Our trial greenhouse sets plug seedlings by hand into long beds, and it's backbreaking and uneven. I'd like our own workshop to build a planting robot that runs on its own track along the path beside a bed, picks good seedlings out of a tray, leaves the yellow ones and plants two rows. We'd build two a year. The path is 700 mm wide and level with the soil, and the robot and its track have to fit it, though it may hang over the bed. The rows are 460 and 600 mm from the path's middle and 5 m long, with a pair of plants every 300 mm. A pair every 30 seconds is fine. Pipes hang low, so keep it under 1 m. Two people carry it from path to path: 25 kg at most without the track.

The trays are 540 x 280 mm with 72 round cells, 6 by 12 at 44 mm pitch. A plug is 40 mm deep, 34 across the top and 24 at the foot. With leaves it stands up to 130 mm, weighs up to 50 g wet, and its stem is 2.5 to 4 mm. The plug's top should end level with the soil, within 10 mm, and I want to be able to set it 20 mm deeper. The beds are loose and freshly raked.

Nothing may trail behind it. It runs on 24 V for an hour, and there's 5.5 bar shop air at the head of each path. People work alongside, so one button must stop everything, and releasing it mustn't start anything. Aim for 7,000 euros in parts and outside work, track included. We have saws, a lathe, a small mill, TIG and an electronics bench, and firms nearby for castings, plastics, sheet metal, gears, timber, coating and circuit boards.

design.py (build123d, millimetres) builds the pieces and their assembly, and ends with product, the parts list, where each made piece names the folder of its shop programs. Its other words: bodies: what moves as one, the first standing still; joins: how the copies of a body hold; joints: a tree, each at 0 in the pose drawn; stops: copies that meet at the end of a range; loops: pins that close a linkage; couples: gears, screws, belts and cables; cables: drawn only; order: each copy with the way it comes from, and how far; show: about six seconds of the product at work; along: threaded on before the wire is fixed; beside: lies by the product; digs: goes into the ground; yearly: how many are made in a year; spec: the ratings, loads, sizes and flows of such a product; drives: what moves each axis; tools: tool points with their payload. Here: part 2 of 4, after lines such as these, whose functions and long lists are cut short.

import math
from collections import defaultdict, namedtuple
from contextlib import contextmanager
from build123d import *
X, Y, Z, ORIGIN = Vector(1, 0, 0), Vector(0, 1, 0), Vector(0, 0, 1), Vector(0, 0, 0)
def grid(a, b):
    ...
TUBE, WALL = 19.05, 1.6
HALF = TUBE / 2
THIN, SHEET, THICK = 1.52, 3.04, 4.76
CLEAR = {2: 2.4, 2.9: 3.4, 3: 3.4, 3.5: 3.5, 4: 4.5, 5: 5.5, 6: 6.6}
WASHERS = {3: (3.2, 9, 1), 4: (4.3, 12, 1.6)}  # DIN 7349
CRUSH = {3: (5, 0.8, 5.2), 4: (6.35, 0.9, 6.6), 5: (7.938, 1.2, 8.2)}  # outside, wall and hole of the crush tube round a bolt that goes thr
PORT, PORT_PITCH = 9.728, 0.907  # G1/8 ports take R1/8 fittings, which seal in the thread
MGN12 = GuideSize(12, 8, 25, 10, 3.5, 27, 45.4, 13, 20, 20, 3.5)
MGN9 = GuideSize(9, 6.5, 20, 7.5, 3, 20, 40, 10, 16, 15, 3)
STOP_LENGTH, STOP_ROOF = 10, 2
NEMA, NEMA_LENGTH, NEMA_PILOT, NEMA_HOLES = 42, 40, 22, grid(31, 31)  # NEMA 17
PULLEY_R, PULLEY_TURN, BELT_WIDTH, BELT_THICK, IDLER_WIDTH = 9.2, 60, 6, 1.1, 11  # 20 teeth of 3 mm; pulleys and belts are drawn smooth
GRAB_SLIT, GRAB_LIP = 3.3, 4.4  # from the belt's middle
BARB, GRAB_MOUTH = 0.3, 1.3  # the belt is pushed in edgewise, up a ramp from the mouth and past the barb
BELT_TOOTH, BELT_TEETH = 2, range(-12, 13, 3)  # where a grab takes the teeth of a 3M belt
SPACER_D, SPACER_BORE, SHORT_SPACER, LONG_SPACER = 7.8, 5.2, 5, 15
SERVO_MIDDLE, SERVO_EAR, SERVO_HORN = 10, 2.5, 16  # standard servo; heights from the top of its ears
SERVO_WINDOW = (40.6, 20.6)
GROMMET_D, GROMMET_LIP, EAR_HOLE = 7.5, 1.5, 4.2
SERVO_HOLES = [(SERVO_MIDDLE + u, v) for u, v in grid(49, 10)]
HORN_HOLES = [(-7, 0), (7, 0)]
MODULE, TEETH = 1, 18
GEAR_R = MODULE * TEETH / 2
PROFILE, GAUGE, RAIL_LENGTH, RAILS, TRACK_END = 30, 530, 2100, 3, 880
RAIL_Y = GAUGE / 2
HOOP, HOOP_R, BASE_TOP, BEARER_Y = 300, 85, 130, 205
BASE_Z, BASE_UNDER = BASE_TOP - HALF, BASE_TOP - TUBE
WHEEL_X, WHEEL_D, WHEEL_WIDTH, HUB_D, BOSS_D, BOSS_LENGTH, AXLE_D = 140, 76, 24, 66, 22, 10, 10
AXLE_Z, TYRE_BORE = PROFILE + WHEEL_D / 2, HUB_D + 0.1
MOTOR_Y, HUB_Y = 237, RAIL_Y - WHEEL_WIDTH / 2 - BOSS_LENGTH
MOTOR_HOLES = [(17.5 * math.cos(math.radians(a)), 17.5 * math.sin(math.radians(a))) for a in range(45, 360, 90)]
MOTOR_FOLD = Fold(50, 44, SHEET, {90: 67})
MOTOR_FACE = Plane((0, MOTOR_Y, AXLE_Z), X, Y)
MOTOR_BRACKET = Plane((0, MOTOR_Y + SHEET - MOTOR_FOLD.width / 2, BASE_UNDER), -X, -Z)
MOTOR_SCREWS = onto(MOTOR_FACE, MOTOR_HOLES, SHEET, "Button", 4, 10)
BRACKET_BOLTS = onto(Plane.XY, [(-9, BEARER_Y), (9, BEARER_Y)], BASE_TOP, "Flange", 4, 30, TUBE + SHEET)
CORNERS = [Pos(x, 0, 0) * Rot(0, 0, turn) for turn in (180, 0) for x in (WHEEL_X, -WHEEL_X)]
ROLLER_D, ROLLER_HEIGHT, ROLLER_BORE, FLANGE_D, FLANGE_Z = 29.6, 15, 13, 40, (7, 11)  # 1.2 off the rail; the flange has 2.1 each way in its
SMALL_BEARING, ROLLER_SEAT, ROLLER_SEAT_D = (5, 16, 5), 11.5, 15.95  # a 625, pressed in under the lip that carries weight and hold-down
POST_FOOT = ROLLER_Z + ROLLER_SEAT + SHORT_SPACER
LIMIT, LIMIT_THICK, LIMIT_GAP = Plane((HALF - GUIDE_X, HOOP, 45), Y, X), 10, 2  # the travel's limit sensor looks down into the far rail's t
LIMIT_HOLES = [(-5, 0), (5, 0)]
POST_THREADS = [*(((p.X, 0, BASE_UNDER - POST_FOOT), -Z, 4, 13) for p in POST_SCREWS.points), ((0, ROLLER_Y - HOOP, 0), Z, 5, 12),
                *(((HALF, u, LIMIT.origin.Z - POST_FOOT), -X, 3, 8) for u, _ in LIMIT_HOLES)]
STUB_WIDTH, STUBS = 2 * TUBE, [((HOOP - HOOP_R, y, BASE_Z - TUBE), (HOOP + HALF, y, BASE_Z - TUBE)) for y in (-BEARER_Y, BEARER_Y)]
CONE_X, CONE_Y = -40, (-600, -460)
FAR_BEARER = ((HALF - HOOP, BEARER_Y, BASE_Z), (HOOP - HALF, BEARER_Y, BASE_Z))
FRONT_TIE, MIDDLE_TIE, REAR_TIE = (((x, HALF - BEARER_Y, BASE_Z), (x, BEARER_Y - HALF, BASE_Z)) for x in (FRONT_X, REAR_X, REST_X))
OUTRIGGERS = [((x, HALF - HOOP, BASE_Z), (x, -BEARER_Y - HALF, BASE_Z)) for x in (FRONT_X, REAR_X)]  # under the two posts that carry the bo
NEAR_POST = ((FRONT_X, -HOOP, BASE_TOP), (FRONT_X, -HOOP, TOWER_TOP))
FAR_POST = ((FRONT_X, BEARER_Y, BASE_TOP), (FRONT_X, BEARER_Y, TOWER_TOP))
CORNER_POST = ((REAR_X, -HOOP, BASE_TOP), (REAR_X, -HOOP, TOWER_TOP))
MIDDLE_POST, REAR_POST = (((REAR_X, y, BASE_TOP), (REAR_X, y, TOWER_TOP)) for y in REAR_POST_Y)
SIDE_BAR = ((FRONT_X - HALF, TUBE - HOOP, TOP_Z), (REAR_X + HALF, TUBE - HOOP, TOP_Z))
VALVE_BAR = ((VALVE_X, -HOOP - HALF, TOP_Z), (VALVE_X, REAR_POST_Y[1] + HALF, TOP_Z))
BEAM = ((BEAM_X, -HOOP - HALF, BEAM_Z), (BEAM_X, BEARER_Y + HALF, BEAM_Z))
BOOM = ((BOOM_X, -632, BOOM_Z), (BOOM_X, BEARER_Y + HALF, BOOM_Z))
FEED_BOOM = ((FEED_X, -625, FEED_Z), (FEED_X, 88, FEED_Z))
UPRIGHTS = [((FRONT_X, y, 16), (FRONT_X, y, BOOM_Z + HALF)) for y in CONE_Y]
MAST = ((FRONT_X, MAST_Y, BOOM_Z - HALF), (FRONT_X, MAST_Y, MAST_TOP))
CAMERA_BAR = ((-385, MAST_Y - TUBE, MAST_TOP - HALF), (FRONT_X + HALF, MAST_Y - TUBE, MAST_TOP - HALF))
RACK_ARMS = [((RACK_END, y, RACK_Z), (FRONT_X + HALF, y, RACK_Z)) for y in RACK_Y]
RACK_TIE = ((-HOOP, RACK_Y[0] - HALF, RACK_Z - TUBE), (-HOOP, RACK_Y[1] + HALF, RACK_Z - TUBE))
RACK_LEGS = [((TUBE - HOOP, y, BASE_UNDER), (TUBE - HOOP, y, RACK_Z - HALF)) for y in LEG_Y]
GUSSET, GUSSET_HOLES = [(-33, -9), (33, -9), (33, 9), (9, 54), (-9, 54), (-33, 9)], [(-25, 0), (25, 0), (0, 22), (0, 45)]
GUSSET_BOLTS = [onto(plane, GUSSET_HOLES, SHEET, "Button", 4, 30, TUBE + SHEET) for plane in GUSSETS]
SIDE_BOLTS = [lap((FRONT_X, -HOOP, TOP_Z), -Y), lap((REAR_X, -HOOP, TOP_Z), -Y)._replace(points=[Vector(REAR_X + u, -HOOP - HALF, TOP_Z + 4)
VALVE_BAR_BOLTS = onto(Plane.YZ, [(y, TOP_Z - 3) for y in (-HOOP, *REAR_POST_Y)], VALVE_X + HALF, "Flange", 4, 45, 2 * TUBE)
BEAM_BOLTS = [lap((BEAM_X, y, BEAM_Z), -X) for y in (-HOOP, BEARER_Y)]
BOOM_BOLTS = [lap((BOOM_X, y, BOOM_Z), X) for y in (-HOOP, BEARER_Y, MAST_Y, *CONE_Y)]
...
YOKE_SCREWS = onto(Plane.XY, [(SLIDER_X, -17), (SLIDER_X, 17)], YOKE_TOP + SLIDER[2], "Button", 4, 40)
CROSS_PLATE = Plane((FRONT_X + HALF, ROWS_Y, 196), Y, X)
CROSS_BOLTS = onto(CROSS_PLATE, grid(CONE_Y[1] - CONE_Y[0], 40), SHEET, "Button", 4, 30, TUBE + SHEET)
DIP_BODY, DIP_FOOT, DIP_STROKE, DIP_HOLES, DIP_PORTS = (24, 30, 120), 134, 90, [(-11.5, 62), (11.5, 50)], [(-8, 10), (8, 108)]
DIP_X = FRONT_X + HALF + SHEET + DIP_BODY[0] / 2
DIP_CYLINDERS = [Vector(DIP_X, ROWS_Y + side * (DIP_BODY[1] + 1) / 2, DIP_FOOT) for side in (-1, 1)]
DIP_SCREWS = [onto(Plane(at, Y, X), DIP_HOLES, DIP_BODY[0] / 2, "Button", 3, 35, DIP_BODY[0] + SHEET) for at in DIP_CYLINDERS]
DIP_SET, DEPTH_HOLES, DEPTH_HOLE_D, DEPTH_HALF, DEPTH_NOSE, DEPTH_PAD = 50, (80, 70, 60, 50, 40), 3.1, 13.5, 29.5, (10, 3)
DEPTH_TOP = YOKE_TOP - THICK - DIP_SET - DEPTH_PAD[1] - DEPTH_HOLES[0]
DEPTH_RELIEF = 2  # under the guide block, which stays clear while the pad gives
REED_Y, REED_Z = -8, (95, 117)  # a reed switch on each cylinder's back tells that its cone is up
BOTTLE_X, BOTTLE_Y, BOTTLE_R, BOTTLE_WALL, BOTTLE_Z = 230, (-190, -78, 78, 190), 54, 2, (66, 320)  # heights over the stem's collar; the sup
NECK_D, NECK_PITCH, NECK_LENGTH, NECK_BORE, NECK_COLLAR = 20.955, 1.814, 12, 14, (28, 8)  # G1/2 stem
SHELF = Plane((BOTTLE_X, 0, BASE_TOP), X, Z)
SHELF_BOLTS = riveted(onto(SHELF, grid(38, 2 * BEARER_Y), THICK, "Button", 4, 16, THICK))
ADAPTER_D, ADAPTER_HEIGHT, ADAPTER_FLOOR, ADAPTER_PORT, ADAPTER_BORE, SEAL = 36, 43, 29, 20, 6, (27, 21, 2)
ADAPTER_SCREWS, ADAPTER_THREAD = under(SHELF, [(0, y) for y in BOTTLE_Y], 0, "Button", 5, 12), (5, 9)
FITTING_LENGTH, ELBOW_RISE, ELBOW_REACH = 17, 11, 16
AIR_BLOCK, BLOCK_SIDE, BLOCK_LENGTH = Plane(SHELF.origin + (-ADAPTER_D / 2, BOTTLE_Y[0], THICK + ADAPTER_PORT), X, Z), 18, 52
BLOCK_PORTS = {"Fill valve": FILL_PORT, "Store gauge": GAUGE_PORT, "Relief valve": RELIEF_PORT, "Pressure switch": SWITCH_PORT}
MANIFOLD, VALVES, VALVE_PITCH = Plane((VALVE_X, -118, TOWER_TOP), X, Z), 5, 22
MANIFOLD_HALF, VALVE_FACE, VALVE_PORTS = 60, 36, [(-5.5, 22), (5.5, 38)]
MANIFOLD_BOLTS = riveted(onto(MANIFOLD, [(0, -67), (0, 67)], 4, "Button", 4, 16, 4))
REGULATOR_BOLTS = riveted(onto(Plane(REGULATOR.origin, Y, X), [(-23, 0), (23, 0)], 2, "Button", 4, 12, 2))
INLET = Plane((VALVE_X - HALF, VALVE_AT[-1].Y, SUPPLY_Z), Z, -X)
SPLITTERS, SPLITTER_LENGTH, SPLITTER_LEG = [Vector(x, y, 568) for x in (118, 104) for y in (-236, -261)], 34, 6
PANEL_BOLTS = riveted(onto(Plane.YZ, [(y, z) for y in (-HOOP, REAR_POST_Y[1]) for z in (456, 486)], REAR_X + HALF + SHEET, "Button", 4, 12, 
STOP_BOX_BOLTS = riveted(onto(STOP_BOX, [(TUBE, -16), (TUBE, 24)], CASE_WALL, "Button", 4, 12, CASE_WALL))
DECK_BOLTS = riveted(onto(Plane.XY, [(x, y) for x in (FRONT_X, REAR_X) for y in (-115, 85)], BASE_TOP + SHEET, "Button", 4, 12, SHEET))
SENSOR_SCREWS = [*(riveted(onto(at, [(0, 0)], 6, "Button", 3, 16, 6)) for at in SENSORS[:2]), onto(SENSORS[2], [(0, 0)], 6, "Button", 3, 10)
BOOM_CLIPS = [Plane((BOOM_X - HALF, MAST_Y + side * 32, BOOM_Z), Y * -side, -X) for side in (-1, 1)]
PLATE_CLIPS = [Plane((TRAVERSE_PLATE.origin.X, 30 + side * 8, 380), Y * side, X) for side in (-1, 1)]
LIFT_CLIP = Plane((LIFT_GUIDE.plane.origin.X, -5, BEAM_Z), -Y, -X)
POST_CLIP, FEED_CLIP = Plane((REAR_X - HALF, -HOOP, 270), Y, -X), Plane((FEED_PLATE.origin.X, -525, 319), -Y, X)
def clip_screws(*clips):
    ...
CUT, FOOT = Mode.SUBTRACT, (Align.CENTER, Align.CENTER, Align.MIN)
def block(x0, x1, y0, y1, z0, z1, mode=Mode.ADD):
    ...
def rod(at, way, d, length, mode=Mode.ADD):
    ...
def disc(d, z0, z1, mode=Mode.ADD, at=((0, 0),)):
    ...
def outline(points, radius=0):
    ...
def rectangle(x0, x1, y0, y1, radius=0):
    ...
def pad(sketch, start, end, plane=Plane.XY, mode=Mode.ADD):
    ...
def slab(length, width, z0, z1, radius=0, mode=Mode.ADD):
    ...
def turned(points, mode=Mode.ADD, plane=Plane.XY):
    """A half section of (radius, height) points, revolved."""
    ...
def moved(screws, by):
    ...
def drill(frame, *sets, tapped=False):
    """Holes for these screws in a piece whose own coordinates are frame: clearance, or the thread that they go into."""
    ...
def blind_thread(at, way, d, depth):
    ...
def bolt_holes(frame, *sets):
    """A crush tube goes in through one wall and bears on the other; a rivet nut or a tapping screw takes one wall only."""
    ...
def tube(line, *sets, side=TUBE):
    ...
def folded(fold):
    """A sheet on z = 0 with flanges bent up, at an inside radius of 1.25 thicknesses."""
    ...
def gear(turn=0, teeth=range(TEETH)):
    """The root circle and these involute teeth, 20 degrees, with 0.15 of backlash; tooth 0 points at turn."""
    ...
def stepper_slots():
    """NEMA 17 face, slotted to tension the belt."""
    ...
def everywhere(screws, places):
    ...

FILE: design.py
def make_far_bearer():
    return tube(FAR_BEARER, *everywhere(BRACKET_BOLTS, CORNERS[2:]), SHELF_BOLTS, GUSSET_BOLTS[1])


def make_front_tie():
    return tube(FRONT_TIE, DECK_BOLTS)


def make_middle_tie():
    return tube(MIDDLE_TIE, DECK_BOLTS, *GUSSET_BOLTS[3:])


def make_rear_tie():
    return tube(REAR_TIE, REST_BOLTS)


def make_outrigger():
    return tube(OUTRIGGERS[0])


def make_bearer_stub():
    with BuildPart() as part:
        slab(STUB_WIDTH, TUBE, 0, math.dist(*STUBS[0]))
        slab(STUB_WIDTH - 2 * WALL, TUBE - 2 * WALL, 0, math.dist(*STUBS[0]), mode=CUT)
    return part.part


def make_motor_bracket():
    with BuildPart() as part:
        folded(MOTOR_FOLD)
        drill(MOTOR_BRACKET, BRACKET_BOLTS, MOTOR_SCREWS)
        rod(MOTOR_BRACKET.to_local_coords(MOTOR_FACE.origin), Y, 18.4, SHEET, CUT)  # the gearmotor's pilot
    return part.part


def make_wheel_motor():
    with BuildPart() as part:
        turned([(0, -73), (17, -73), (21, -69), (21, -34), (19.5, -33), (19.5, -30), (21, -29), (21, 0), (9, 0), (9, 2.5), (0, 2.5)])
        disc(14.1, -12, 2.5, CUT)
        disc(4, -9, 0, CUT, MOTOR_HOLES)
        block(-6, 6, -24, -18, -68, -56)  # socket
    return part.part


def make_wheel_shaft():
    shoulder = HUB_Y - MOTOR_Y
    with BuildPart() as part:
        turned([(0, -11.95), (7, -11.95), (7, shoulder), (4.99, shoulder), (4.99, 25.5), (4.5, 26), (0, 26)])
        block(4.5, 6, -5, 5, shoulder + 1, 26, CUT)
    return part.part


def make_wheel_hub():
    bore, boss, rim, end = AXLE_D / 2, BOSS_D / 2, HUB_D / 2, BOSS_LENGTH + WHEEL_WIDTH
    with BuildPart() as part:
        turned([(bore, 0.5), (bore + 0.5, 0), (boss - 0.5, 0), (boss, 0.5), (boss, BOSS_LENGTH), (rim - 0.5, BOSS_LENGTH), (rim, BOSS_LENGTH + 0.5),
                (rim, end - 0.5), (rim - 0.5, end), (bore, end)])
        rod(Z * BOSS_LENGTH / 2, X, 4, boss, CUT)
    return part.part


def make_tyre():
    with BuildPart() as part:
        disc(WHEEL_D, 0, WHEEL_WIDTH)
        disc(TYRE_BORE, 0, WHEEL_WIDTH, CUT)
    return part.part


def make_guide_post():
    with BuildPart() as part:
        slab(TUBE, TUBE, 0, BASE_UNDER - POST_FOOT)
        for screw_hole in POST_THREADS:
            blind_thread(*screw_hole)
    return part.part


def make_limit_sensor():
    with BuildPart() as part:
        pad(rectangle(RAIL_Y - HOOP - 6, HALF, PROFILE + LIMIT_GAP - LIMIT.origin.Z, 5, 1.5), 0, LIMIT_THICK)
        disc(3.2, 0, LIMIT_THICK, CUT, LIMIT_HOLES)
    return part.part


def make_guide_roller():
    seat, tread, flange = ROLLER_SEAT_D / 2, ROLLER_D / 2, FLANGE_D / 2
    with BuildPart() as part:
        turned([(seat, 0.5), (seat + 0.5, 0), (tread, 0), (tread, FLANGE_Z[0]), (flange, FLANGE_Z[0]), (flange, FLANGE_Z[1]), (tread, FLANGE_Z[1]),
                (tread, ROLLER_HEIGHT), (ROLLER_BORE / 2, ROLLER_HEIGHT), (ROLLER_BORE / 2, ROLLER_SEAT), (seat, ROLLER_SEAT)])
    return part.part


def ring(bore, d, length):
    with BuildPart() as part:
        disc(d, 0, length)
        disc(bore, 0, length, CUT)
    return part.part


def make_short_spacer():
    return ring(SPACER_BORE, SPACER_D, SHORT_SPACER)


def make_long_spacer():
    return ring(SPACER_BORE, SPACER_D, LONG_SPACER)


def make_cheek_spacer():
    return ring(SPACER_BORE, SPACER_D, TUBE)


def crush_tube(screw, depth):
    d, wall, _ = CRUSH[screw]
    return ring(d - 2 * wall, d, depth - WALL)


def make_crush_tube_m3():
    return crush_tube(3, TUBE)


def make_crush_tube_m4():
    return crush_tube(4, TUBE)


def make_crush_tube_m5():
    return crush_tube(5, TUBE)


def make_short_crush_tube_m3():
    return crush_tube(3, ARM_TUBE)


def make_short_crush_tube_m4():
    return crush_tube(4, ARM_TUBE)


def make_inner_ring(bore, d, width):
    return ring(bore, bore + 0.32 * (d - bore), width)


def make_outer_ring(bore, d, width):
    return ring(bore + 0.32 * (d - bore) + 0.1, d, width)


# ======== Tower
def make_gusset():
    with BuildPart() as part:
        pad(outline(GUSSET, 4), 0, SHEET)
        disc(CLEAR[4], 0, SHEET, CUT, GUSSET_HOLES)
    return part.part


def make_near_post():
    return tube(NEAR_POST, GUSSET_BOLTS[0], RACK_BOLTS[0], BOOM_BOLTS[0], BOOM_PINS, TRAVERSE_IDLER_BOLT, BEAM_BOLTS[0], SIDE_BOLTS[0])


def make_far_post():
    return tube(FAR_POST, GUSSET_BOLTS[1], RACK_BOLTS[1], BOOM_BOLTS[1], TRAVERSE_MOTOR_BOLTS, BEAM_BOLTS[1])


def make_corner_post():
    return tube(CORNER_POST, GUSSET_BOLTS[2], SLEEVE_BOLTS, PANEL_BOLTS, SIDE_BOLTS[1], VALVE_BAR_BOLTS, *clip_screws(POST_CLIP))


def make_middle_post():
    return tube(MIDDLE_POST, GUSSET_BOLTS[3], VALVE_BAR_BOLTS)


def make_rear_post():
    return tube(REAR_POST, GUSSET_BOLTS[4], FEED_BOLTS, PANEL_BOLTS, VALVE_BAR_BOLTS)


def make_side_bar():
    return tube(SIDE_BAR, *SIDE_BOLTS)


def make_valve_bar():
    return tube(VALVE_BAR, VALVE_BAR_BOLTS, STOP_BOX_BOLTS, MANIFOLD_BOLTS, REGULATOR_BOLTS)


def make_gantry_beam():
    return tube(BEAM, *BEAM_BOLTS, TRAVERSE_RAIL_SCREWS, TRAVERSE_STOP_SCREWS, MAST_SCREW, SENSOR_SCREWS[0])


def make_upper_boom():
    return tube(BOOM, *BOOM_BOLTS, BOOM_PINS, MAST_PINS, *UPRIGHT_PINS, *clip_screws(*BOOM_CLIPS))


def make_feed_boom():
    return tube(FEED_BOOM, FEED_BOLTS, TONGUE_BOLTS, FEED_RAIL_SCREWS, FEED_STOP_SCREWS, CHEEK_BOLTS, FEED_MOTOR_BOLTS, SENSOR_SCREWS[1])


def make_upright():
    with BuildPart() as part:
        add(tube(UPRIGHTS[0], BOOM_BOLTS[3], UPRIGHT_PINS[0], CROSS_BOLTS, moved(DIP_RAIL_SCREWS, UNITS[0])))
        for z in DEPTH_HOLES:
            rod((0, -HALF, z - UPRIGHTS[0][0][2]), Y, DEPTH_HOLE_D, TUBE, CUT)
    return part.part


def make_mast():
    return tube(MAST, BOOM_BOLTS[2], MAST_PINS, MAST_SCREW, CAMERA_BAR_BOLTS, CAMERA_BAR_PINS)


def make_camera_bar():
    with BuildPart() as part:
        add(tube(CAMERA_BAR, CAMERA_BAR_BOLTS, CAMERA_BAR_PINS, MOUNT_BOLTS))
        for along, up in SPARE_HOLES:
            rod((-HALF, up, along), X, CLEAR[3], TUBE, CUT)
    return part.part


def make_boom_sleeve():
    low, high = SLEEVE_Z
    with BuildPart() as part:
        pad(rectangle(0.3 - HALF, SLEEVE_HALF, -SLEEVE_HALF, SLEEVE_HALF, 2), low, high)
        pad(rectangle(1 - TUBE - HALF, 1 - HALF, -28, 28, 2), HALF, high)  # tongue over the boom
        slab(TUBE + 0.6, TUBE + 0.6, low, high, mode=CUT)
        for z0, z1 in ((-21, -8), (-4, 9)):  # windows
            pad(rectangle(-5, 5, z0, z1, 2), -SLEEVE_HALF, SLEEVE_HALF, Plane.XZ, CUT)
        for z0, z1 in ((-31, -25), (-21, 9), (13, 19)):
            pad(rectangle(-6, 6, z0, z1, 2), 0, SLEEVE_HALF, Plane.YZ, CUT)
        drill(Plane(SLEEVE_AT, X, Z), SLEEVE_BOLTS, TONGUE_BOLTS)
    return part.part


def make_camera_mount():
    with BuildPart() as part:
        pad(rectangle(-17, 31, -HALF, HALF, 3), -MOUNT_FOOT, 0)
        block(0, 13, -HALF, HALF, -CAMERA_DROP, -MOUNT_FOOT)
        pad(rectangle(-16, 16, -24, -15, 3), -2, 16, Plane.YZ)
        pad(rectangle(-8, 14, -29, 29, 4), -CAMERA_DROP, 5 - CAMERA_DROP)
        drill(CAMERA_MOUNT, MOUNT_BOLTS, CAMERA_SCREWS)
    return part.part


def make_camera():
    with BuildPart() as part:
        slab(25, 90, -25, 0, 11)
        disc(3, -4, 0, CUT, [(0, p.Y - CAMERA_MOUNT.origin.Y) for p in CAMERA_SCREWS.points])
        disc(9, -25, -24, CUT, [(0, y) for y in (-32, -17, 10, 32)])  # lenses and projector
        block(12, 18, 20, 32, -16, -9)  # USB plug
    return part.part


# ======== Tray rack and tray rest
def make_near_rack_arm():
    return tube(RACK_ARMS[0], RACK_BOLTS[0], RACK_TIE_BOLTS, PAN_BOLTS)


def make_far_rack_arm():
    return tube(RACK_ARMS[1], RACK_BOLTS[1], RACK_TIE_BOLTS, PAN_BOLTS)


def make_rack_tie():
    return tube(RACK_TIE, RACK_TIE_BOLTS, *LEG_BOLTS)


def make_rack_leg():
    return tube(RACK_LEGS[0], *LEG_BOLTS[:2])


def make_tray_pan():
    with BuildPart() as part:
        folded(PAN_FOLD)
        with BuildSketch():  # drains
            with GridLocations(CELL_PITCH, 190, 5, 2):
                SlotOverall(160, 16, rotation=90)
        extrude(amount=THIN, mode=CUT)
        drill(PAN, PAN_BOLTS, RACK_TIE_BOLTS)
    return part.part


def plug(play=0, height=PLUG_HEIGHT):
    """The cone of a tray's cell on its foot, that much wider all round."""
    with BuildPart() as part:
        Cone(PLUG_FOOT / 2 + play, (PLUG_FOOT + (PLUG_TOP - PLUG_FOOT) * height / PLUG_HEIGHT) / 2 + play, height, align=FOOT)
    return part.part


def make_plug_tray():
    cup, cell = plug(TRAY_WALL, TRAY[2]), Pos(Z * TRAY_WALL) * plug(height=TRAY[2])
    with BuildPart() as part:
        slab(TRAY[0], TRAY[1], TRAY[2] - TRAY_WALL, TRAY[2], 8)
        with GridLocations(CELL_PITCH, CELL_PITCH, *CELLS):
            add(cup)
            add(cell, mode=CUT)
    return part.part


def leaf(foot, tip, width):
    with BuildSketch() as blade:
        with BuildLine():
            SagittaArc(foot, tip, width / 2)
            SagittaArc(tip, foot, width / 2)
        make_face()
    pad(blade.sketch, -0.6, 0.6, Plane.YZ)


def make_seedling(height):
    with BuildPart() as part:
        add(plug(-0.1))
        disc(STEM, PLUG_HEIGHT, 76)
        leaf((0, 62), (-17, height - 12), 11)
        leaf((0, 68), (14, height), 10)
    return part.part


def make_planted_plug():
    with BuildPart() as part:
        slab(PLANTED_SIDE, PLANTED_SIDE, 0, 12, 3)
        disc(4, 4, 12, CUT)
    return part.part


def make_planted_shoot():
    with BuildPart() as part:
        disc(4, 0, 34)
        leaf((0, 20), (14, 52), 6)
        leaf((0, 26), (-3, 50), 5)
    return part.part


def make_tray_gate():
    with BuildPart() as part:
        disc(GATE_D, 0, SHEET, at=[(GATE_THROW, 0)])
        disc(CLEAR[5], 0, SHEET, CUT)
    return part.part


def make_tube_insert():
    with BuildPart() as part:
        slab(TUBE, TUBE, -PLUG_RIM, 0, 1)
        slab(TUBE - 2 * WALL, TUBE - 2 * WALL, -20, -PLUG_RIM, 1)
        disc(5, -20, 0, CUT)
    return part.part


def make_thumb_screw():
    with BuildPart() as part:
        turned([(0, -14), (2.5, -14), (2.5, 0), (6, 0), (6, 6), (10, 6), (10, 11), (9, 12), (0, 12)])
    return part.part


def make_tray_rest():
    with BuildPart() as part:
        slab(TUBE, REST_DEPTH, -REST_DEPTH, REST_LENGTH)
        slab(TUBE - 2 * WALL, REST_DEPTH - 2 * WALL, -REST_DEPTH, REST_LENGTH, mode=CUT)
        split(bisect_by=Plane.XY.rotated((REST_LEAN, 0, 0)))
        with BuildSketch(Plane.YZ):
            with Locations(*[(3, STRIP_START + (k + 0.5) * REST_PITCH) for k in range(2 * len(STRIP_HOLES) - 1)]):
                Circle(REST_HOLE / 2)
        extrude(amount=TUBE, both=True, mode=CUT)
        bolt_holes(REST, REST_BOLTS, STRIP_BOLTS)
    return part.part


def make_rest_strip():
    with BuildPart() as part:
        pad(rectangle(0, REST_LENGTH - STRIP_START, -HALF, HALF, 2), 0, SHEET)
        disc(CLEAR[3], 0, SHEET, CUT, STRIP_HOLES)
    return part.part


def make_rest_foot():
    with BuildPart() as part:
        pad(outline([(-60, -18.5), (30, -18.5), (30, 0), (-22, 72), (-48, 72), (-60, 0)], 5), 0, THICK)
        drill(REST_FOOT, REST_BOLTS)
    return part.part


# ======== Guides, belts and motors
def guide_section(size, play=0):
    w, h = size.width / 2 + play, size.height
    side = [(w, 0), (w, h - 3.6), (w - 1, h - 2.6), (w, h - 1.6), (w, h + play)]
    return outline(side + [(-u, v) for u, v in reversed(side)])


def make_guide_rail(guide):
    size, holes = guide.size, [(k * guide.size.pitch, 0) for k in range(guide.holes)]
    with BuildPart() as part:
        pad(guide_section(size), -size.end, holes[-1][0] + size.end, Plane.YZ)
        disc(3.5, 0, size.height, CUT, holes)
        disc(6, size.seat, size.height, CUT, holes)
    return part.part


def make_guide_block(size):
    with BuildPart() as part:
        slab(size.block_length - 13, size.block_width, size.height - 5, size.block_height)
        slab(size.block_length, size.block_width - 1, size.height - 4.8, size.block_height - 0.5)  # end seals
        pad(guide_section(size, 0.03), -size.block_length, size.block_length, Plane.YZ, CUT)
        disc(3, size.block_height - size.hole_depth - 1, size.block_height, CUT, grid(size.hole_x, size.hole_y))
    return part.part


def guide_stop(size):
    with BuildPart() as part:
        slab(STOP_LENGTH, size.width + 6, 1, size.height + STOP_ROOF, 1)
        slab(STOP_LENGTH, size.width + 0.6, 0, size.height + 0.3, mode=CUT)
        disc(5.4, size.seat, size.height + STOP_ROOF)  # a spigot down to the floor of the rail's counterbore
        disc(CLEAR[3], 0, size.height + STOP_ROOF, CUT)
    return part.part


def make_guide_stop():
    return guide_stop(MGN12)


def make_reach_stop():
    return guide_stop(MGN9)


def make_stepper(length=NEMA_LENGTH):
    with BuildPart() as part:
        slab(NEMA, NEMA, -length, 0)
        chamfer(part.edges().filter_by(Axis.Z), 4)
        disc(NEMA_PILOT, 0, 2)
        disc(8.1, -34, 2, CUT)
        disc(3, -6, 0, CUT, NEMA_HOLES)
        block(NEMA / 2, NEMA / 2 + 5, -8, 8, -length, 9 - length)  # socket
    return part.part


def make_lift_stepper():
    with BuildPart() as part:
        add(make_stepper(LIFT_MOTOR_LENGTH))
        disc(BRAKE_D, -LIFT_MOTOR_LENGTH - BRAKE_LENGTH, -LIFT_MOTOR_LENGTH)
    return part.part


def make_stepper_shaft():
    with BuildPart() as part:
        turned([(0, -33.95), (4, -33.95), (4, 1.5), (2.49, 1.5), (2.49, 23.6), (2.1, 24), (0, 24)])
        block(2, 3, -3, 3, 3, 24, CUT)
    return part.part


def make_lead_screw():
    with BuildPart() as part:
        turned([(0, -33.95), (SCREW_D / 2, -33.95), (SCREW_D / 2, SCREW_LENGTH - 1), (SCREW_D / 2 - 1, SCREW_LENGTH), (0, SCREW_LENGTH)])
    return part.part


def make_lead_nut():
    with BuildPart() as part:
        turned([(SCREW_D / 2, -4), (11, -4), (11, 0), (5.1, 0), (5.1, 11), (SCREW_D / 2, 11)])
        disc(3, -4, 0, CUT, NUT_HOLES)
    return part.part


PULLEY_RIM = [(12, -4.5), (12, -3.5), (PULLEY_R, -3.5), (PULLEY_R, 3.5), (12, 3.5), (12, 4.5)]
PULLEY_SCREW_Z = -7.8


def make_pulley():
    with BuildPart() as part:
        turned([(2.5, -11), (7, -11), (7, -4.5), *PULLEY_RIM, (2.5, 4.5)])
        rod(Z * PULLEY_SCREW_Z, X, 3, 7, CUT)
    return part.part


def make_idler():
    with BuildPart() as part:
        turned([(4.05, -4.5), *PULLEY_RIM, (4.05, 4.5)])
    return part.part


def make_idler_race():
    return ring(5, 8, IDLER_WIDTH)


def make_belt(span):
    with BuildPart() as part:
        with BuildSketch():
            with Locations((span / 2, 0)):
                SlotCenterToCenter(span, 2 * (PULLEY_R + BELT_THICK))
                SlotCenterToCenter(span, 2 * PULLEY_R, mode=CUT)
        extrude(amount=BELT_WIDTH / 2, both=True)
    return part.part


def grab_slit():
    """Section of a grab's slit, about the middle of the belt's toothed face: u toward the mouth, v into the teeth."""
    return outline([(-GRAB_SLIT, 0), (-GRAB_SLIT, -BELT_THICK), (GRAB_SLIT, -BELT_THICK), (GRAB_SLIT, BARB - BELT_THICK), (GRAB_LIP, -GRAB_MOUTH), (GRAB_LIP, 0)])


def make_traverse_grab():
    belt = TRAVERSE_BELT.origin.X - TRAVERSE_GRAB.origin.X
    with BuildPart() as part:
        pad(rectangle(-GRAB_LENGTH / 2, GRAB_LENGTH / 2, -5, 13, 2), 0, belt + GRAB_LIP)
        pad(grab_slit(), -GRAB_LENGTH / 2, GRAB_LENGTH / 2, Plane((0, BELT_THICK / 2, belt), Z, -X), CUT)
        disc(BELT_TOOTH, belt - GRAB_SLIT, belt + GRAB_LIP, CUT, [(u, BELT_THICK / 2 + 0.2) for u in BELT_TEETH])
        drill(TRAVERSE_GRAB, TRAVERSE_GRAB_SCREWS, tapped=True)
    return part.part


def make_feed_grab():
    belt = FEED_BELT.origin.X - PULLEY_R - FEED_GRAB.origin.X
    with BuildPart() as part:
        pad(rectangle(-GRAB_LENGTH / 2, GRAB_LENGTH / 2, -GRAB_LIP, 13, 2), 0, belt + 4)
        pad(grab_slit(), -GRAB_LENGTH / 2, GRAB_LENGTH / 2, Plane((0, 0, belt), -Y, -X), CUT)
        for u in BELT_TEETH:
            rod((u, GRAB_SLIT, belt + 0.2), -Y, BELT_TOOTH, 2 * BELT_WIDTH, CUT)
        drill(FEED_GRAB, FEED_GRAB_SCREWS, tapped=True)
    return part.part


def make_servo():
    with BuildPart() as part:
        pad(rectangle(SERVO_MIDDLE - 20, SERVO_MIDDLE + 20, -10, 10, 1.5), -28, 10)
        pad(rectangle(SERVO_MIDDLE - 28, SERVO_MIDDLE + 28, -9, 9, 1.5), -SERVO_EAR, 0)
        disc(EAR_HOLE, -SERVO_EAR, 0, CUT, SERVO_HOLES)
        disc(6.1, 0, 10, CUT)
    return part.part


def make_servo_horn():
    with BuildPart() as part:
        turned([(0, 0.05), (3, 0.05), (3, 10.5), (4.5, 10.5), (4.5, SERVO_HORN - 4), (10, SERVO_HORN - 4), (10, SERVO_HORN), (0, SERVO_HORN)])
        disc(3, SERVO_HORN - 4, SERVO_HORN, CUT, HORN_HOLES)
    return part.part


def make_servo_grommet():
    lip, waist, foot = GROMMET_D / 2, EAR_HOLE / 2, -SERVO_EAR - GROMMET_LIP
    with BuildPart() as part:
        turned([(1.5, foot), (lip, foot), (lip, -SERVO_EAR), (waist, -SERVO_EAR), (waist, 0), (lip, 0), (lip, GROMMET_LIP), (1.5, GROMMET_LIP)])
    return part.part


def make_home_sensor():
    with BuildPart() as part:
        pad(rectangle(-14, 11, -4.5, 4.5, 1), 0, 6)
        disc(3.2, 0, 6, CUT)
    return part.part


# ======== Picker
def make_traverse_motor_plate():
    tail = BEARER_Y - TRAVERSE_MOTOR.origin.Y - 12
    with BuildPart() as part:
        pad(outline([(tail, -14), (-24, -14), (-24, -23), (24, -23), (24, 23), (-24, 23), (-24, 10), (tail, 10)], 2), 0, SHEET)
        stepper_slots()
        drill(TRAVERSE_MOTOR, TRAVERSE_MOTOR_BOLTS)
    return part.part

def make_traverse_plate():
    with BuildPart() as part:
        pad(outline([(-10, -187), (-10, -70), (17, -36), (17, 18), (-10, 50), (-10, 134), (-86, 134), (-86, 90), (-48, 30), (-48, -60), (-32, -140), (-32, -187)], 5), 0, THICK)
        drill(TRAVERSE_PLATE, TRAVERSE_BLOCK_SCREWS, TRAVERSE_GRAB_SCREWS)
        drill(TRAVERSE_PLATE, LIFT_RAIL_SCREWS, LIFT_STOP_SCREWS, LIFT_BRACKET_SCREWS, SENSOR_SCREWS[2], *clip_screws(*PLATE_CLIPS, LIFT_CLIP), tapped=True)
        disc(CLEAR[4], 0, THICK, CUT, TIE_HOLES)
    return part.part


def make_lift_bracket():
    x = SCREW_X - LIFT_BRACKET.origin.X
    with BuildPart() as part:
        folded(LIFT_FOLD)
        disc(NEMA_PILOT + 0.6, 0, SHEET, CUT, [(x, 0)])  # NEMA 17
        disc(CLEAR[3], 0, SHEET, CUT, [(x + u, v) for u, v in NEMA_HOLES])
        drill(LIFT_BRACKET, LIFT_BRACKET_SCREWS)
    return part.part


def make_lift_carriage():
    back = LIFT_GUIDE.plane.origin.X - MGN12.block_height - SWING.origin.X
    rail, nut = LIFT_RAIL_Y - SWING.origin.Y, LEAD_NUT.origin - SWING.origin
    with BuildPart() as part:
        pad(outline([(12, -20), (back, -6), (back, nut.Y - 13), (back - CARRIAGE_BACK, nut.Y - 13), (back - CARRIAGE_BACK, rail - 15), (12, rail - 19)]), 0, CARRIAGE_HEIGHT)
        pad(rectangle(nut.X - 12, back, rail + 15, nut.Y + 14, 2), NUT_SHELF, CARRIAGE_HEIGHT)
        pad(rectangle(-15, 16, -22, 43, 3), 0, CARRIAGE_FLOOR)  # servo frame
        disc(HOUSING_D, 0, CARRIAGE_FLOOR)
        disc(HOUSING_D + 1, CARRIAGE_FLOOR, CARRIAGE_HEIGHT, CUT)
        block(0, HOUSING_D / 2 + 0.5, -HOUSING_D / 2, 0, CARRIAGE_FLOOR, CARRIAGE_HEIGHT, CUT)
        disc(HOUSING_SPIGOT[0] + 0.3, CARRIAGE_FLOOR - HOUSING_SPIGOT[1] - 0.5, CARRIAGE_FLOOR, CUT)
        with Locations((0, SERVO_MIDDLE, 0)):
            Box(22, 42, CARRIAGE_FLOOR, align=FOOT, mode=CUT)  # the servo floats 1 each way
            Box(20, 58, GROMMET_LIP, align=FOOT, mode=CUT)
        disc(10.6, NUT_SHELF, CARRIAGE_HEIGHT, CUT, [(nut.X, nut.Y)])
        disc(CABLE_WAY_D, 0, CARRIAGE_HEIGHT, CUT, [CABLE_WAY])
        disc(WASHERS[3][1] + 0.6, 0, HOUSING_SUNK, CUT, HOUSING_HOLES)
        drill(SWING, LIFT_BLOCK_SCREWS, NUT_SCREWS, HOUSING_SCREWS)
        drill(SWING, SWING_SERVO_SCREWS, tapped=True)
    return part.part


def make_swing_housing():
    r, seat, lip, spigot, foot = HOUSING_D / 2, SWING_SEAT_D / 2, HOUSING_LIP / 2, HOUSING_SPIGOT[0] / 2, CARRIAGE_FLOOR - HOUSING_SPIGOT[1]
    with BuildPart() as part:
        turned([(lip, foot), (spigot - 0.5, foot), (spigot, foot + 0.5), (spigot, CARRIAGE_FLOOR), (r, CARRIAGE_FLOOR), (r, HOUSING_TOP - 0.5), (r - 0.5, HOUSING_TOP),
                (seat + 0.5, HOUSING_TOP), (seat, HOUSING_TOP - 0.5), (seat, SWING_SEAT), (lip, SWING_SEAT)])
        for screw_hole in HOUSING_THREADS:
            blind_thread(*screw_hole)
    return part.part


def make_inner_spacer():
    return ring(*INNER_SPACER, BEARING_GAP)


def make_outer_spacer():
    return ring(*OUTER_SPACER, BEARING_GAP)


def make_swing_spindle():
    seat, shoulder, flange, under_flange = SPINDLE_D / 2, SPINDLE_SHOULDER[0] / 2, SPINDLE_FLANGE / 2, HOUSING_TOP + SPINDLE_SHOULDER[1]
    with BuildPart() as part:
        turned([(0, SERVO_HORN), (HORN_PILOT / 2, SERVO_HORN), (HORN_PILOT / 2, SPINDLE_FOOT + 0.5), (HORN_PILOT / 2 + 0.5, SPINDLE_FOOT), (seat - 0.5, SPINDLE_FOOT),
                (seat, SPINDLE_FOOT + 1), (seat, HOUSING_TOP), (shoulder, HOUSING_TOP), (shoulder, under_flange), (flange, under_flange), (flange, SPINDLE_TOP), (0, SPINDLE_TOP)])
        drill(SWING_SERVO, SPINDLE_SCREWS)
        drill(SWING_SERVO, COLUMN_SCREWS, tapped=True)
    return part.part


def make_column():
    top = ARM_Z - ARM_HALF - SWING.origin.Z
    with BuildPart() as part:
        slab(60, 44, SPINDLE_TOP, SPINDLE_TOP + 6, 6)
        pad(outline([(-29, SPINDLE_TOP + 6), (29, SPINDLE_TOP + 6), (26, SPINDLE_TOP + 14), (26, top), (-31, top), (-31, top - 5), (-26, top - 12), (-26, SPINDLE_TOP + 14)]), -9, 9, Plane.XZ)
        pad(rectangle(-12, 19, SPINDLE_TOP + 12, top - COLUMN_ROOF, 1.5), -9, 9, Plane.XZ, CUT)
        slab(6.4, 20.4, SPINDLE_TOP, SPINDLE_TOP + 3.6, 3, CUT)  # over the spindle's screw heads
        drill(SWING, COLUMN_SCREWS, ARM_BOLTS)
    return part.part


def make_picker_arm():
    return tube(ARM, ARM_BOLTS, TOOTHED_RACK_BOLTS, REACH_RAIL_SCREWS, REACH_STOP_SCREWS, side=ARM_TUBE)


def make_toothed_rack():
    step, slope = math.pi * MODULE, math.tan(math.radians(20))
    wide, narrow = step / 4 + MODULE * slope, step / 4 - 1.25 * MODULE * slope
    with BuildPart() as part:
        block(TOOTHED_RACK_HOLES[0][0] - 6, TOOTHED_RACK_HOLES[1][0] + 6, -RACK / 2, RACK / 2, 0, RACK)
        with BuildSketch(Plane.XZ):
            with Locations(*[(k * step - HEAD_OUT, RACK) for k in range(-18, 56)]):
                Polygon((-wide, 0), (-narrow, -2.25 * MODULE), (narrow, -2.25 * MODULE), (wide, 0), align=None)
        extrude(amount=RACK, both=True, mode=CUT)
        disc(CLEAR[3], 0, RACK, CUT, TOOTHED_RACK_HOLES)
    return part.part


def make_pinion():
    with BuildPart() as part:
        pad(gear(), -4, 4)
        disc(14, -12, -4)
        disc(6, -12, 4, CUT)
        rod(Z * -8, X, 3, 7, CUT)
    return part.part


def make_reach_motor():
    with BuildPart() as part:
        turned([(0, -46), (10, -46), (12.2, -44), (12.2, -24), (11, -23), (11, -21), (12.2, -20), (12.2, 0), (5.5, 0), (5.5, 2), (0, 2)])
        disc(6.05, -12, 2, CUT)
        disc(3, -6, 0, CUT, REACH_MOTOR_HOLES)
    return part.part


def make_reach_shaft():
    with BuildPart() as part:
        turned([(0, -11.95), (2.99, -11.95), (2.99, 23.6), (2.6, 24), (0, 24)])
        block(2.5, 3, -3, 3, 8, 24, CUT)
    return part.part


def make_head_plate():
    side = [(15, -FINGER_DROP - 13), (21, -FINGER_DROP - 6), (21, -48), (27, -36), (27, -24), (GUARD_HALF, -14), (GUARD_HALF, PINION_RISE + GUARD_HALF)]
    with BuildPart() as part:
        pad(outline(side + [(-u, v) for u, v in reversed(side)], 4), 0, SHEET)
        disc(11.3, 0, SHEET, CUT, [(0, PINION_RISE)])
        with Locations((GEAR_R, MICRO_MIDDLE - FINGER_DROP, 0)):
            Box(12.6, 23.4, SHEET, align=FOOT, mode=CUT)
        drill(HEAD, HEAD_SCREWS, REACH_MOTOR_SCREWS, GUARD_SCREWS)
        drill(HEAD, GRIP_SERVO_SCREWS, FINGER_BOLT, tapped=True)
    return part.part


def make_pinion_guard():
    back, skirt = -MGN9.block_height - ARM_TUBE, ARM_HALF + RACK + 3
    with BuildPart() as part:
        pad(rectangle(-GUARD_HALF, GUARD_HALF, skirt, PINION_RISE + GUARD_HALF, 4), back, 0)
        pad(rectangle(-GUARD_HALF, GUARD_HALF, ARM_HALF + 2, PINION_RISE + 5, 2), back, back + 1.8)
        disc(26, back + 1.8, 0, CUT, [(0, PINION_RISE)])
        drill(HEAD, GUARD_SCREWS, tapped=True)
    return part.part


def make_grip_servo():
    with BuildPart() as part:
        pad(rectangle(MICRO_MIDDLE - 11.4, MICRO_MIDDLE + 11.4, -6, 6, 1), -22, 4.5)
        pad(rectangle(MICRO_MIDDLE - 16.2, MICRO_MIDDLE + 16.2, -6, 6, 1), -2, 0)
        disc(11, 4.5, 8.5)
        disc(4.9, 0, 8.5, CUT)
        disc(2.2, -2, 0, CUT, MICRO_HOLES)
    return part.part


def micro_horn(play=0):
    width, length, _ = MICRO_ARM
    with BuildSketch() as horn:
        Circle(MICRO_HUB / 2 + play)
        with Locations((0, -length / 2)):
            SlotCenterToCenter(length, width + 2 * play, rotation=90)
    return horn.sketch


def make_grip_shaft():
    d, top = MICRO_SPLINE
    with BuildPart() as part:
        disc(d, 0.05, top)
        disc(2, top - 5, top, CUT)
    return part.part


def make_grip_horn():
    top = FINGER_OUT + MICRO_ARM[2]
    with BuildPart() as part:
        pad(micro_horn(), FINGER_OUT, top)
        disc(MICRO_SPLINE[0], FINGER_OUT, MICRO_SPLINE[1], CUT)
        disc(CLEAR[2], FINGER_OUT, top, CUT)
        disc(2, FINGER_OUT, top, CUT, MICRO_HORN_HOLES[1:])
    return part.part


def finger(side, thick):
    """Shut, about its pivot; the other finger lies toward side."""
    face, tip = GEAR_R - PAD[1], PAD[0] + 2 - FINGER_LENGTH
    back, front = (FINGER_CRANK + way * (PAD_WIDTH + PAD_GROOVE / 2) for way in (-1, 1))
    shape = [(-7, 0), (-7, -22), (face - 5, -FINGER_LENGTH), (face, -FINGER_LENGTH), (face, tip), (4, -24), (4, 0)]
    pad(outline([(side * u, v) for u, v in shape], 1), 0, front)
    crank = [(0, 0), (-32, 0), (-FINGER_LENGTH, back), (-FINGER_LENGTH, front), (tip, front), (tip, back), (-22, thick), (0, thick)]
    pad(outline(crank), -GEAR_R, GEAR_R, Plane.YZ, Mode.INTERSECT)
    pad(gear(180, range(-2, 3)) if side < 0 else gear(180 / TEETH, range(-3, 3)), 0, thick)


def make_driven_finger():
    with BuildPart() as part:
        finger(-1, SHIELD[0])
        disc(SHIELD_D, *SHIELD)
        pad(micro_horn(0.1), 0, MICRO_ARM[2], mode=CUT)
        disc(CLEAR[2], 0, SHIELD[1], CUT, MICRO_HORN_HOLES)
    return part.part


def make_idle_finger():
    with BuildPart() as part:
        finger(1, FINGER_THICK)
        disc(FINGER_BORE, 0, FINGER_THICK, CUT)
    return part.part


def make_finger_pad():
    with BuildPart() as part:
        slab(PAD[0], PAD_WIDTH, 0, PAD[1], 1)
    return part.part


def make_finger_bush():
    with BuildPart() as part:
        turned([(BUSH_BORE / 2, 0), (BUSH_FOOT / 2, 0), (BUSH_FOOT / 2, BUSH_STEP), (BUSH_D / 2, BUSH_STEP), (BUSH_D / 2, BUSH_LENGTH - 0.3),
                (BUSH_D / 2 - 0.3, BUSH_LENGTH), (BUSH_BORE / 2, BUSH_LENGTH)])
    return part.part


# ======== Feed
def make_idler_cheek():
    with BuildPart() as part:
        pad(rectangle(-10, 49, -9, FEED_OFFSET + HALF, 6), 0, SHEET)
        drill(FEED_IDLER, CHEEK_BOLTS, FEED_IDLER_BOLT)
    return part.part


def make_feed_motor_plate():
    with BuildPart() as part:
        pad(outline([(-66, -7), (-24, -12), (-24, -23), (24, -23), (24, 23), (-24, 23), (-66, 13)], 3), 0, SHEET)
        stepper_slots()
        drill(FEED_MOTOR, FEED_MOTOR_BOLTS)
    return part.part


def make_feed_plate():
    with BuildPart() as part:
        pad(outline([(-109, -69), (122, -69), (122, -30), (40, -30), (20, 17), (-20, 17), (-40, -30), (-109, -30)], 4), 0, SHEET)
        with Locations(*[FEED_PLATE.to_local_coords(servo.origin + Y * SERVO_MIDDLE) for servo in CLAMP_SERVOS]):
            Box(*SERVO_WINDOW, SHEET, align=FOOT, mode=CUT)
        drill(FEED_PLATE, FEED_BLOCK_SCREWS, FEED_GRAB_SCREWS)
        drill(FEED_PLATE, *CLAMP_SERVO_SCREWS, *ANVIL_SCREWS, *clip_screws(FEED_CLIP), tapped=True)
    return part.part


def cradle(x, front):
    add(Plane((x, CLAMP_SEAT, front - CLAMP_WIDTH / 2), Z, Y) * plug(height=CLAMP_HEIGHT - CLAMP_SEAT), mode=CUT)


def make_clamp_finger():
    face = CLAMP_GAP / 2 - CLAMP_PIVOT
    with BuildPart() as part:
        pad(outline([(11, -10), (20, -10), (27, 32), (face + 9, CLAMP_HEIGHT), (face, CLAMP_HEIGHT), (face, 55), (11, 24)], 3), 0, CLAMP_REACH - SERVO_HORN)
        pad(rectangle(-11, 19, -9, 9, 6), 0, FINGER_HUB)
        disc(CLEAR[3], 0, FINGER_HUB, CUT, HORN_HOLES)
        cradle(-CLAMP_PIVOT, CLAMP_REACH - SERVO_HORN)
    return part.part


def make_clamp_anvil():
    face, out = -CLAMP_GAP / 2, CLAMP_REACH - SHEET
    with BuildPart() as part:
        pad(rectangle(-38, face, -13, 21, 2), 0, ANVIL_FOOT)
        blade = [(-13, 0), (21, 0), (45, out - CLAMP_WIDTH), (CLAMP_HEIGHT, out - CLAMP_WIDTH), (CLAMP_HEIGHT, out), (30, out), (-13, 12)]
        pad(outline(blade, 3), face - 9, face, Plane.YZ)
        cradle(0, out)
        drill(CLAMPS[0].offset(SHEET), ANVIL_SCREWS[0])
    return part.part


# ======== Planting units
def make_cross_plate():
    with BuildPart() as part:
        slab(CONE_Y[1] - CONE_Y[0] + TUBE, 62, 0, SHEET, 4)
        drill(CROSS_PLATE, CROSS_BOLTS, *DIP_SCREWS)
    return part.part


def make_dip_cylinder():
    deep, wide, high = DIP_BODY
    with BuildPart() as part:
        slab(deep, wide, 0, high, 1.5)
        turned([(0, 0), (4.03, 0), (4.03, 8), (8, 8), (8, 22 + DIP_STROKE), (0, 22 + DIP_STROKE)], CUT)
        disc(18, high - 1.5, high, CUT)  # end plug
        for y, z in DIP_HOLES:
            rod((-deep / 2, y, z), X, CLEAR[3], deep, CUT)
        for y, z in DIP_PORTS:
            rod((-deep / 2, y, z), X, 5, 5, CUT)
    return part.part


def make_cone_switch():
    with BuildPart() as part:
        pad(rectangle(REED_Y - 3, REED_Y + 3, *REED_Z, 1), -DIP_BODY[0] / 2 - 4, -DIP_BODY[0] / 2, Plane.YZ)
    return part.part


def make_depth_stop():
    back, front, foot = -HALF - 4, HALF + MGN12.height + 4.5, -32
    with BuildPart() as part:
        pad(outline([(back, 7), (HALF, 7), (HALF, DEPTH_TOP), (front, DEPTH_TOP), (front, foot), (2, foot), (-HALF, -7), (back, -7)]), -DEPTH_HALF, DEPTH_HALF, Plane.XZ)
        pad(outline([(front, DEPTH_TOP), (DEPTH_NOSE + 6.5, DEPTH_TOP), (DEPTH_NOSE + 6.5, DEPTH_TOP - 6), (front, foot)]), -9, 9, Plane.XZ)
        block(-HALF - 0.4, HALF, -HALF - 0.25, HALF + 0.25, foot, 7, CUT)  # round the upright
        block(HALF, HALF + MGN12.height + 0.4, -MGN12.width / 2 - 0.4, MGN12.width / 2 + 0.4, foot, 7, CUT)  # and round its rail
        block(HALF, HALF + MGN12.block_height + 1, -DEPTH_HALF, DEPTH_HALF, DEPTH_TOP - DEPTH_RELIEF, DEPTH_TOP, CUT)
        rod(Y * -DEPTH_HALF, Y, PIN_HOLE, 2 * DEPTH_HALF, CUT)
    return part.part


def make_depth_pad():
    d, high = DEPTH_PAD
    with BuildPart() as part:
        turned([(0, -high), (0.42 * d, -high), (d / 2, 0), (0, 0)])
    return part.part


def make_dip_rod():
    shoulder = YOKE_TOP - DIP_FOOT
    with BuildPart() as part:
        turned([(0, shoulder - 14), (2.5, shoulder - 14), (3, shoulder - 13.5), (3, shoulder), (4, shoulder), (4, 8 + DIP_STROKE), (7.97, 8 + DIP_STROKE),
                (7.97, 22 + DIP_STROKE), (0, 22 + DIP_STROKE)])
    return part.part


def make_dip_slider():
    with BuildPart() as part:
        slab(SLIDER[0], SLIDER[1], 0, SLIDER[2])
        drill(Plane((SLIDER_X, 0, YOKE_TOP), X, Z), SLIDER_SCREWS, YOKE_SCREWS)
    return part.part


def make_yoke():
    inner, outer, rod_x, rod_y = JAW_ROD_Y - COMPACT / 2, JAW_ROD_Y + COMPACT / 2, DIP_X - CONE_X, DIP_CYLINDERS[0].Y - CONE_Y[0]
    side = [(-34, 24), (-18, inner), (COMPACT / 2, inner), (COMPACT / 2, outer)]
    back = [(-59, outer), (-59, 36), (-52, 26), (-52, -26), (-16, -outer)]
    with BuildPart() as part:
        pad(outline(side + back + [(u, -v) for u, v in reversed(side)], 3), 0, THICK)
        disc(11, 0, THICK, CUT, [(0, -JAW_ROD_Y), (0, JAW_ROD_Y)])
        disc(6.4, 0, THICK, CUT, [(rod_x, rod_y)])
        for way_up in YOKES:
            drill(way_up, COMPACT_SCREWS, tapped=True)
        drill(YOKES[0], YOKE_SCREWS, tapped=True)
    return part.part


def make_funnel():
    wing, bore = YOKE_TOP + COMPACT_HEIGHT, THROAT_R - FUNNEL_WALL
    with BuildPart() as part:
        turned([(0, FUNNEL_FOOT), (THROAT_R, FUNNEL_FOOT), (THROAT_R, THROAT_Z), (RIM_R, RIM_Z - 3), (RIM_R, RIM_Z), (0, RIM_Z)])
        slab(COMPACT, 2 * JAW_ROD_Y + COMPACT, wing, wing + WING, 3)
        pad(rectangle(-HINGE_Y - 4, HINGE_Y + 4, HINGE_Z - 4, wing + WING, 3.9), 0.5 - CHEEK[0], CHEEK[0] - 0.5, Plane.YZ)  # hinge ribs
        turned([(0, HINGE_Z - 5), (bore, HINGE_Z - 5), (bore, THROAT_Z + 1), (RIM_R - 1.5, RIM_Z), (0, RIM_Z)], CUT)
        block(RIM_FLAT, RIM_R, -RIM_R, RIM_R, THROAT_Z, RIM_Z, CUT)
        for y in (-HINGE_Y, HINGE_Y):
            rod((-CHEEK[0], y, HINGE_Z), X, PIN_HOLE, 2 * CHEEK[0], CUT)
        drill(Plane.XY, COMPACT_SCREWS)
    return part.part


def make_jaw():
    with BuildSketch() as lever:
        SlotCenterPoint(((HINGE_Y + JAW_ROD_Y) / 2, (HINGE_Z + EYE_Z) / 2), (JAW_ROD_Y, EYE_Z), LEVER)
        Polygon((29.5, 86), (40, 94), (JAW_ROD_Y, EYE_Z - 4), (HINGE_Y, HINGE_Z), (29.5, HINGE_Z), align=None)
    with BuildPart() as hollow:
        turned(JAW_HOLLOW)
        pad(outline(BLADE_HOLLOW), -HINGE_Y, HINGE_Y, Plane.YZ, Mode.INTERSECT)
    with BuildPart() as part:
        turned(JAW)
        pad(outline(JAW_BLADE), -HINGE_Y, HINGE_Y, Plane.YZ, Mode.INTERSECT)
        add(hollow.part, mode=CUT)
        split(bisect_by=Plane((0, 0.15, 0), X, Y))
        pad(outline(JAW_RELIEF), -HINGE_Y, HINGE_Y, Plane.YZ, CUT)
        pad(lever.sketch, *CHEEK, Plane.YZ)
        pad(lever.sketch, -CHEEK[1], -CHEEK[0], Plane.YZ)
        with BuildSketch(Plane.YZ):
            with Locations((HINGE_Y, HINGE_Z)):
                Circle(PIN_HOLE / 2)
            with Locations((JAW_ROD_Y, EYE_Z)):
                SlotCenterToCenter(1.4, PIN_HOLE, rotation=-JAW_ANGLE / 2)
        extrude(amount=CHEEK[1], both=True, mode=CUT)
    return part.part


def make_clevis_pin(grip):
    r, (head, high), (groove, wide), at, length = PIN_D / 2, PIN_HEAD, PIN_GROOVE, grip + PIN_PLAY, grip + 3  # groove for a DIN 6799 clip
    with BuildPart() as part:
        turned([(0, -high), (head / 2, -high), (head / 2, 0), (r, 0), (r, at), (groove / 2, at), (groove / 2, at + wide), (r, at + wide),
                (r, length - 0.3), (r - 0.3, length), (0, length)])
    return part.part


def make_jaw_cylinder():
    with BuildPart() as part:
        slab(COMPACT, COMPACT, 0, COMPACT_HEIGHT, 3)
        turned([(0, 0), (3.03, 0), (3.03, 10), (8, 10), (8, 20 + JAW_STROKE), (0, 20 + JAW_STROKE)], CUT)
        disc(CLEAR[3], 0, COMPACT_HEIGHT, CUT, COMPACT_HOLES)
        for z in COMPACT_PORTS:
            rod((COMPACT / 2, 0, z), -X, 5, 5, CUT)
    return part.part


def make_jaw_rod():
    end = EYE_Z + EYE_HEIGHT - YOKE_TOP
    with BuildPart() as part:
        turned([(0, end + 8), (1.5, end + 8), (1.5, end), (3, end), (3, 10), (7.97, 10), (7.97, 20), (0, 20)])
    return part.part


def make_rod_eye():
    with BuildPart() as part:
        pad(rectangle(-3.5, 3.5, -3.5, EYE_HEIGHT, 1), -3.5, 3.5, Plane.YZ)
        disc(3, EYE_HEIGHT, EYE_HEIGHT + 6)
        rod(X * -3.5, X, 3.02, 7, CUT)
    return part.part


# ======== Air
def make_bottle_shelf():
    with BuildPart() as part:
        slab(54, 2 * BEARER_Y + TUBE, 0, THICK, 4)
        drill(SHELF, SHELF_BOLTS, ADAPTER_SCREWS)
    return part.part


def make_neck_adapter():
    r = ADAPTER_D / 2
    with BuildPart() as part:
        turned([(0, 0), (r, 0), (r, ADAPTER_HEIGHT - 1), (r - 1, ADAPTER_HEIGHT), (0, ADAPTER_HEIGHT)])
        disc(NECK_D, ADAPTER_FLOOR, ADAPTER_HEIGHT, CUT)  # G1/2
        disc(ADAPTER_BORE, ADAPTER_PORT, ADAPTER_FLOOR, CUT)
        rod((-r, 0, ADAPTER_PORT), X, PORT, ADAPTER_D, CUT)  # G1/8 at both ends
        blind_thread(ORIGIN, Z, *ADAPTER_THREAD)
    return part.part


def make_neck_seal():
    return ring(SEAL[1], SEAL[0], SEAL[2])


def make_bottle():
    r, t, (low, top) = BOTTLE_R, BOTTLE_WALL, BOTTLE_Z
    with BuildPart() as part:
        turned([(0, low), (16, low), (42, low + 6), (r, low + 20), (r, top - 20), (42, top - 6), (16, top), (0, top)])
        turned([(0, low + t), (15.8, low + t), (41.2, low + 7.9), (r - t, low + 20.6), (r - t, top - 20.6), (41.2, top - 7.9), (15.8, top - t), (0, top - t)], CUT)
        disc(NECK_D, -NECK_LENGTH, low + 1)
        disc(NECK_COLLAR[0], 0, NECK_COLLAR[1])
        disc(NECK_BORE, -NECK_LENGTH, low + 5, CUT)
    return part.part


def collar(length):
    """Half section of a push-in socket for 6 mm tube, down to the bottom of the socket."""
    return [(5.2, length - 4), (4, length - 4), (4, length - 2), (5.2, length - 2), (5.2, length), (3.05, length), (3.05, length - 9)]


def make_fitting(d, thread):
    with BuildPart() as part:
        turned([(1.2, -thread), (d / 2, -thread), (d / 2, 0), (5.2, 0), *collar(FITTING_LENGTH), (1.2, FITTING_LENGTH - 9)])
    return part.part


def make_elbow():
    with BuildPart() as part:
        turned([(0, -4), (2.5, -4), (2.5, 0), (4.6, 0), (4.6, ELBOW_RISE + 3), (0, ELBOW_RISE + 3)])
        turned([(0, -5), (5.2, -5), *collar(ELBOW_REACH), (0, ELBOW_REACH - 9)], plane=Plane(Z * ELBOW_RISE, Y, X))
        disc(2.4, -4, ELBOW_RISE + 1.5, CUT)
        rod(Z * ELBOW_RISE, X, 2, ELBOW_REACH, CUT)
    return part.part


def make_splitter():
    with BuildPart() as part:
        for at, way in (((0, 0), Z), ((0, -SPLITTER_LEG), -Z), ((0, SPLITTER_LEG), -Z)):
            turned([(0, 0), (5.2, 0), *collar(SPLITTER_LENGTH / 2), (0, SPLITTER_LENGTH / 2 - 9)], plane=Plane((*at, SPLITTER_LENGTH / 2), X, way))
        slab(11, 2 * SPLITTER_LEG + 11, SPLITTER_LENGTH / 2 - 5, SPLITTER_LENGTH / 2 + 3, 5)
    return part.part


def make_throttle():
    with BuildPart() as part:
        for way in (Z, -Z):
            turned([(3.05, 0), (5.2, 0), *collar(20)], plane=Plane(ORIGIN, X, way))
        turned([(0, 4), (4, 4), (4, 11), (1.5, 11), (1.5, 14), (3.5, 14), (3.5, 18), (0, 18)], plane=Plane.YZ)
    return part.part


def make_union():
    with BuildPart() as part:
        for way in (Z, -Z):
            turned([(3.05, 0), (5.2, 0), *collar(18)], plane=Plane(ORIGIN, X, way))
    return part.part


def make_shut_off_valve():
    with BuildPart() as part:
        for way in (Z, -Z):
            turned([(3.05, 0), (8, 0), (8, 10), (5.2, 12), *collar(26)], plane=Plane(ORIGIN, X, way))
        rod(X * 4, X, 14, 10)
        pad(rectangle(-2.5, 2.5, -10, 10, 2), 14, 21, Plane.YZ)  # handle
    return part.part


STUD = [(0, -7), (PORT / 2, -7), (PORT / 2, 0), (6.5, 0), (6.5, 6)]  # R1/8


def make_air_block():
    with BuildPart() as part:
        pad(rectangle(-BLOCK_SIDE / 2, BLOCK_SIDE / 2, -BLOCK_SIDE / 2, BLOCK_SIDE / 2, 1), -BLOCK_LENGTH, 0, Plane.YZ)
        rod(ORIGIN, X, PORT, 7)
        rod(X * 7, -X, ADAPTER_BORE, BLOCK_LENGTH + 7, CUT)
        for port in BLOCK_PORTS.values():
            rod(port.origin - AIR_BLOCK.origin, -port.z_dir, PORT, 10, CUT)
    return part.part


def make_store_gauge():
    with BuildPart() as part:
        turned([*STUD, (13.5, 6), (13.5, 19), (12, 19), (12, 18), (0, 18)])
    return part.part


def make_relief_valve():
    with BuildPart() as part:
        turned([*STUD, (5.5, 6), (5.5, 24), (1.5, 24), (1.5, 27), (4, 27), (4, 30), (0, 30)])
        rod((0, -6, 11), Y, 4, 12, CUT)  # vents
    return part.part


def make_pressure_switch():
    with BuildPart() as part:
        turned([*STUD, (8, 6), (8, 22), (5, 25), (0, 25)])
    return part.part


def make_fill_valve():
    with BuildPart() as part:
        turned([*STUD, (3.8, 6), (3.8, 13), (4.8, 13), (4.8, 23), (0, 23)])
    return part.part


def make_manifold():
    with BuildPart() as part:
        slab(TUBE, 2 * MANIFOLD_HALF, 0, 60, 1)
        slab(TUBE, 2 * MANIFOLD_HALF + 26, 0, 4, 2)
        rod(INLET.origin - MANIFOLD.origin, X, PORT, 10, CUT)
        rod((0, -MANIFOLD_HALF, 45), -Y, 11, 2)  # flat silencer
        drill(MANIFOLD, MANIFOLD_BOLTS)
    return part.part
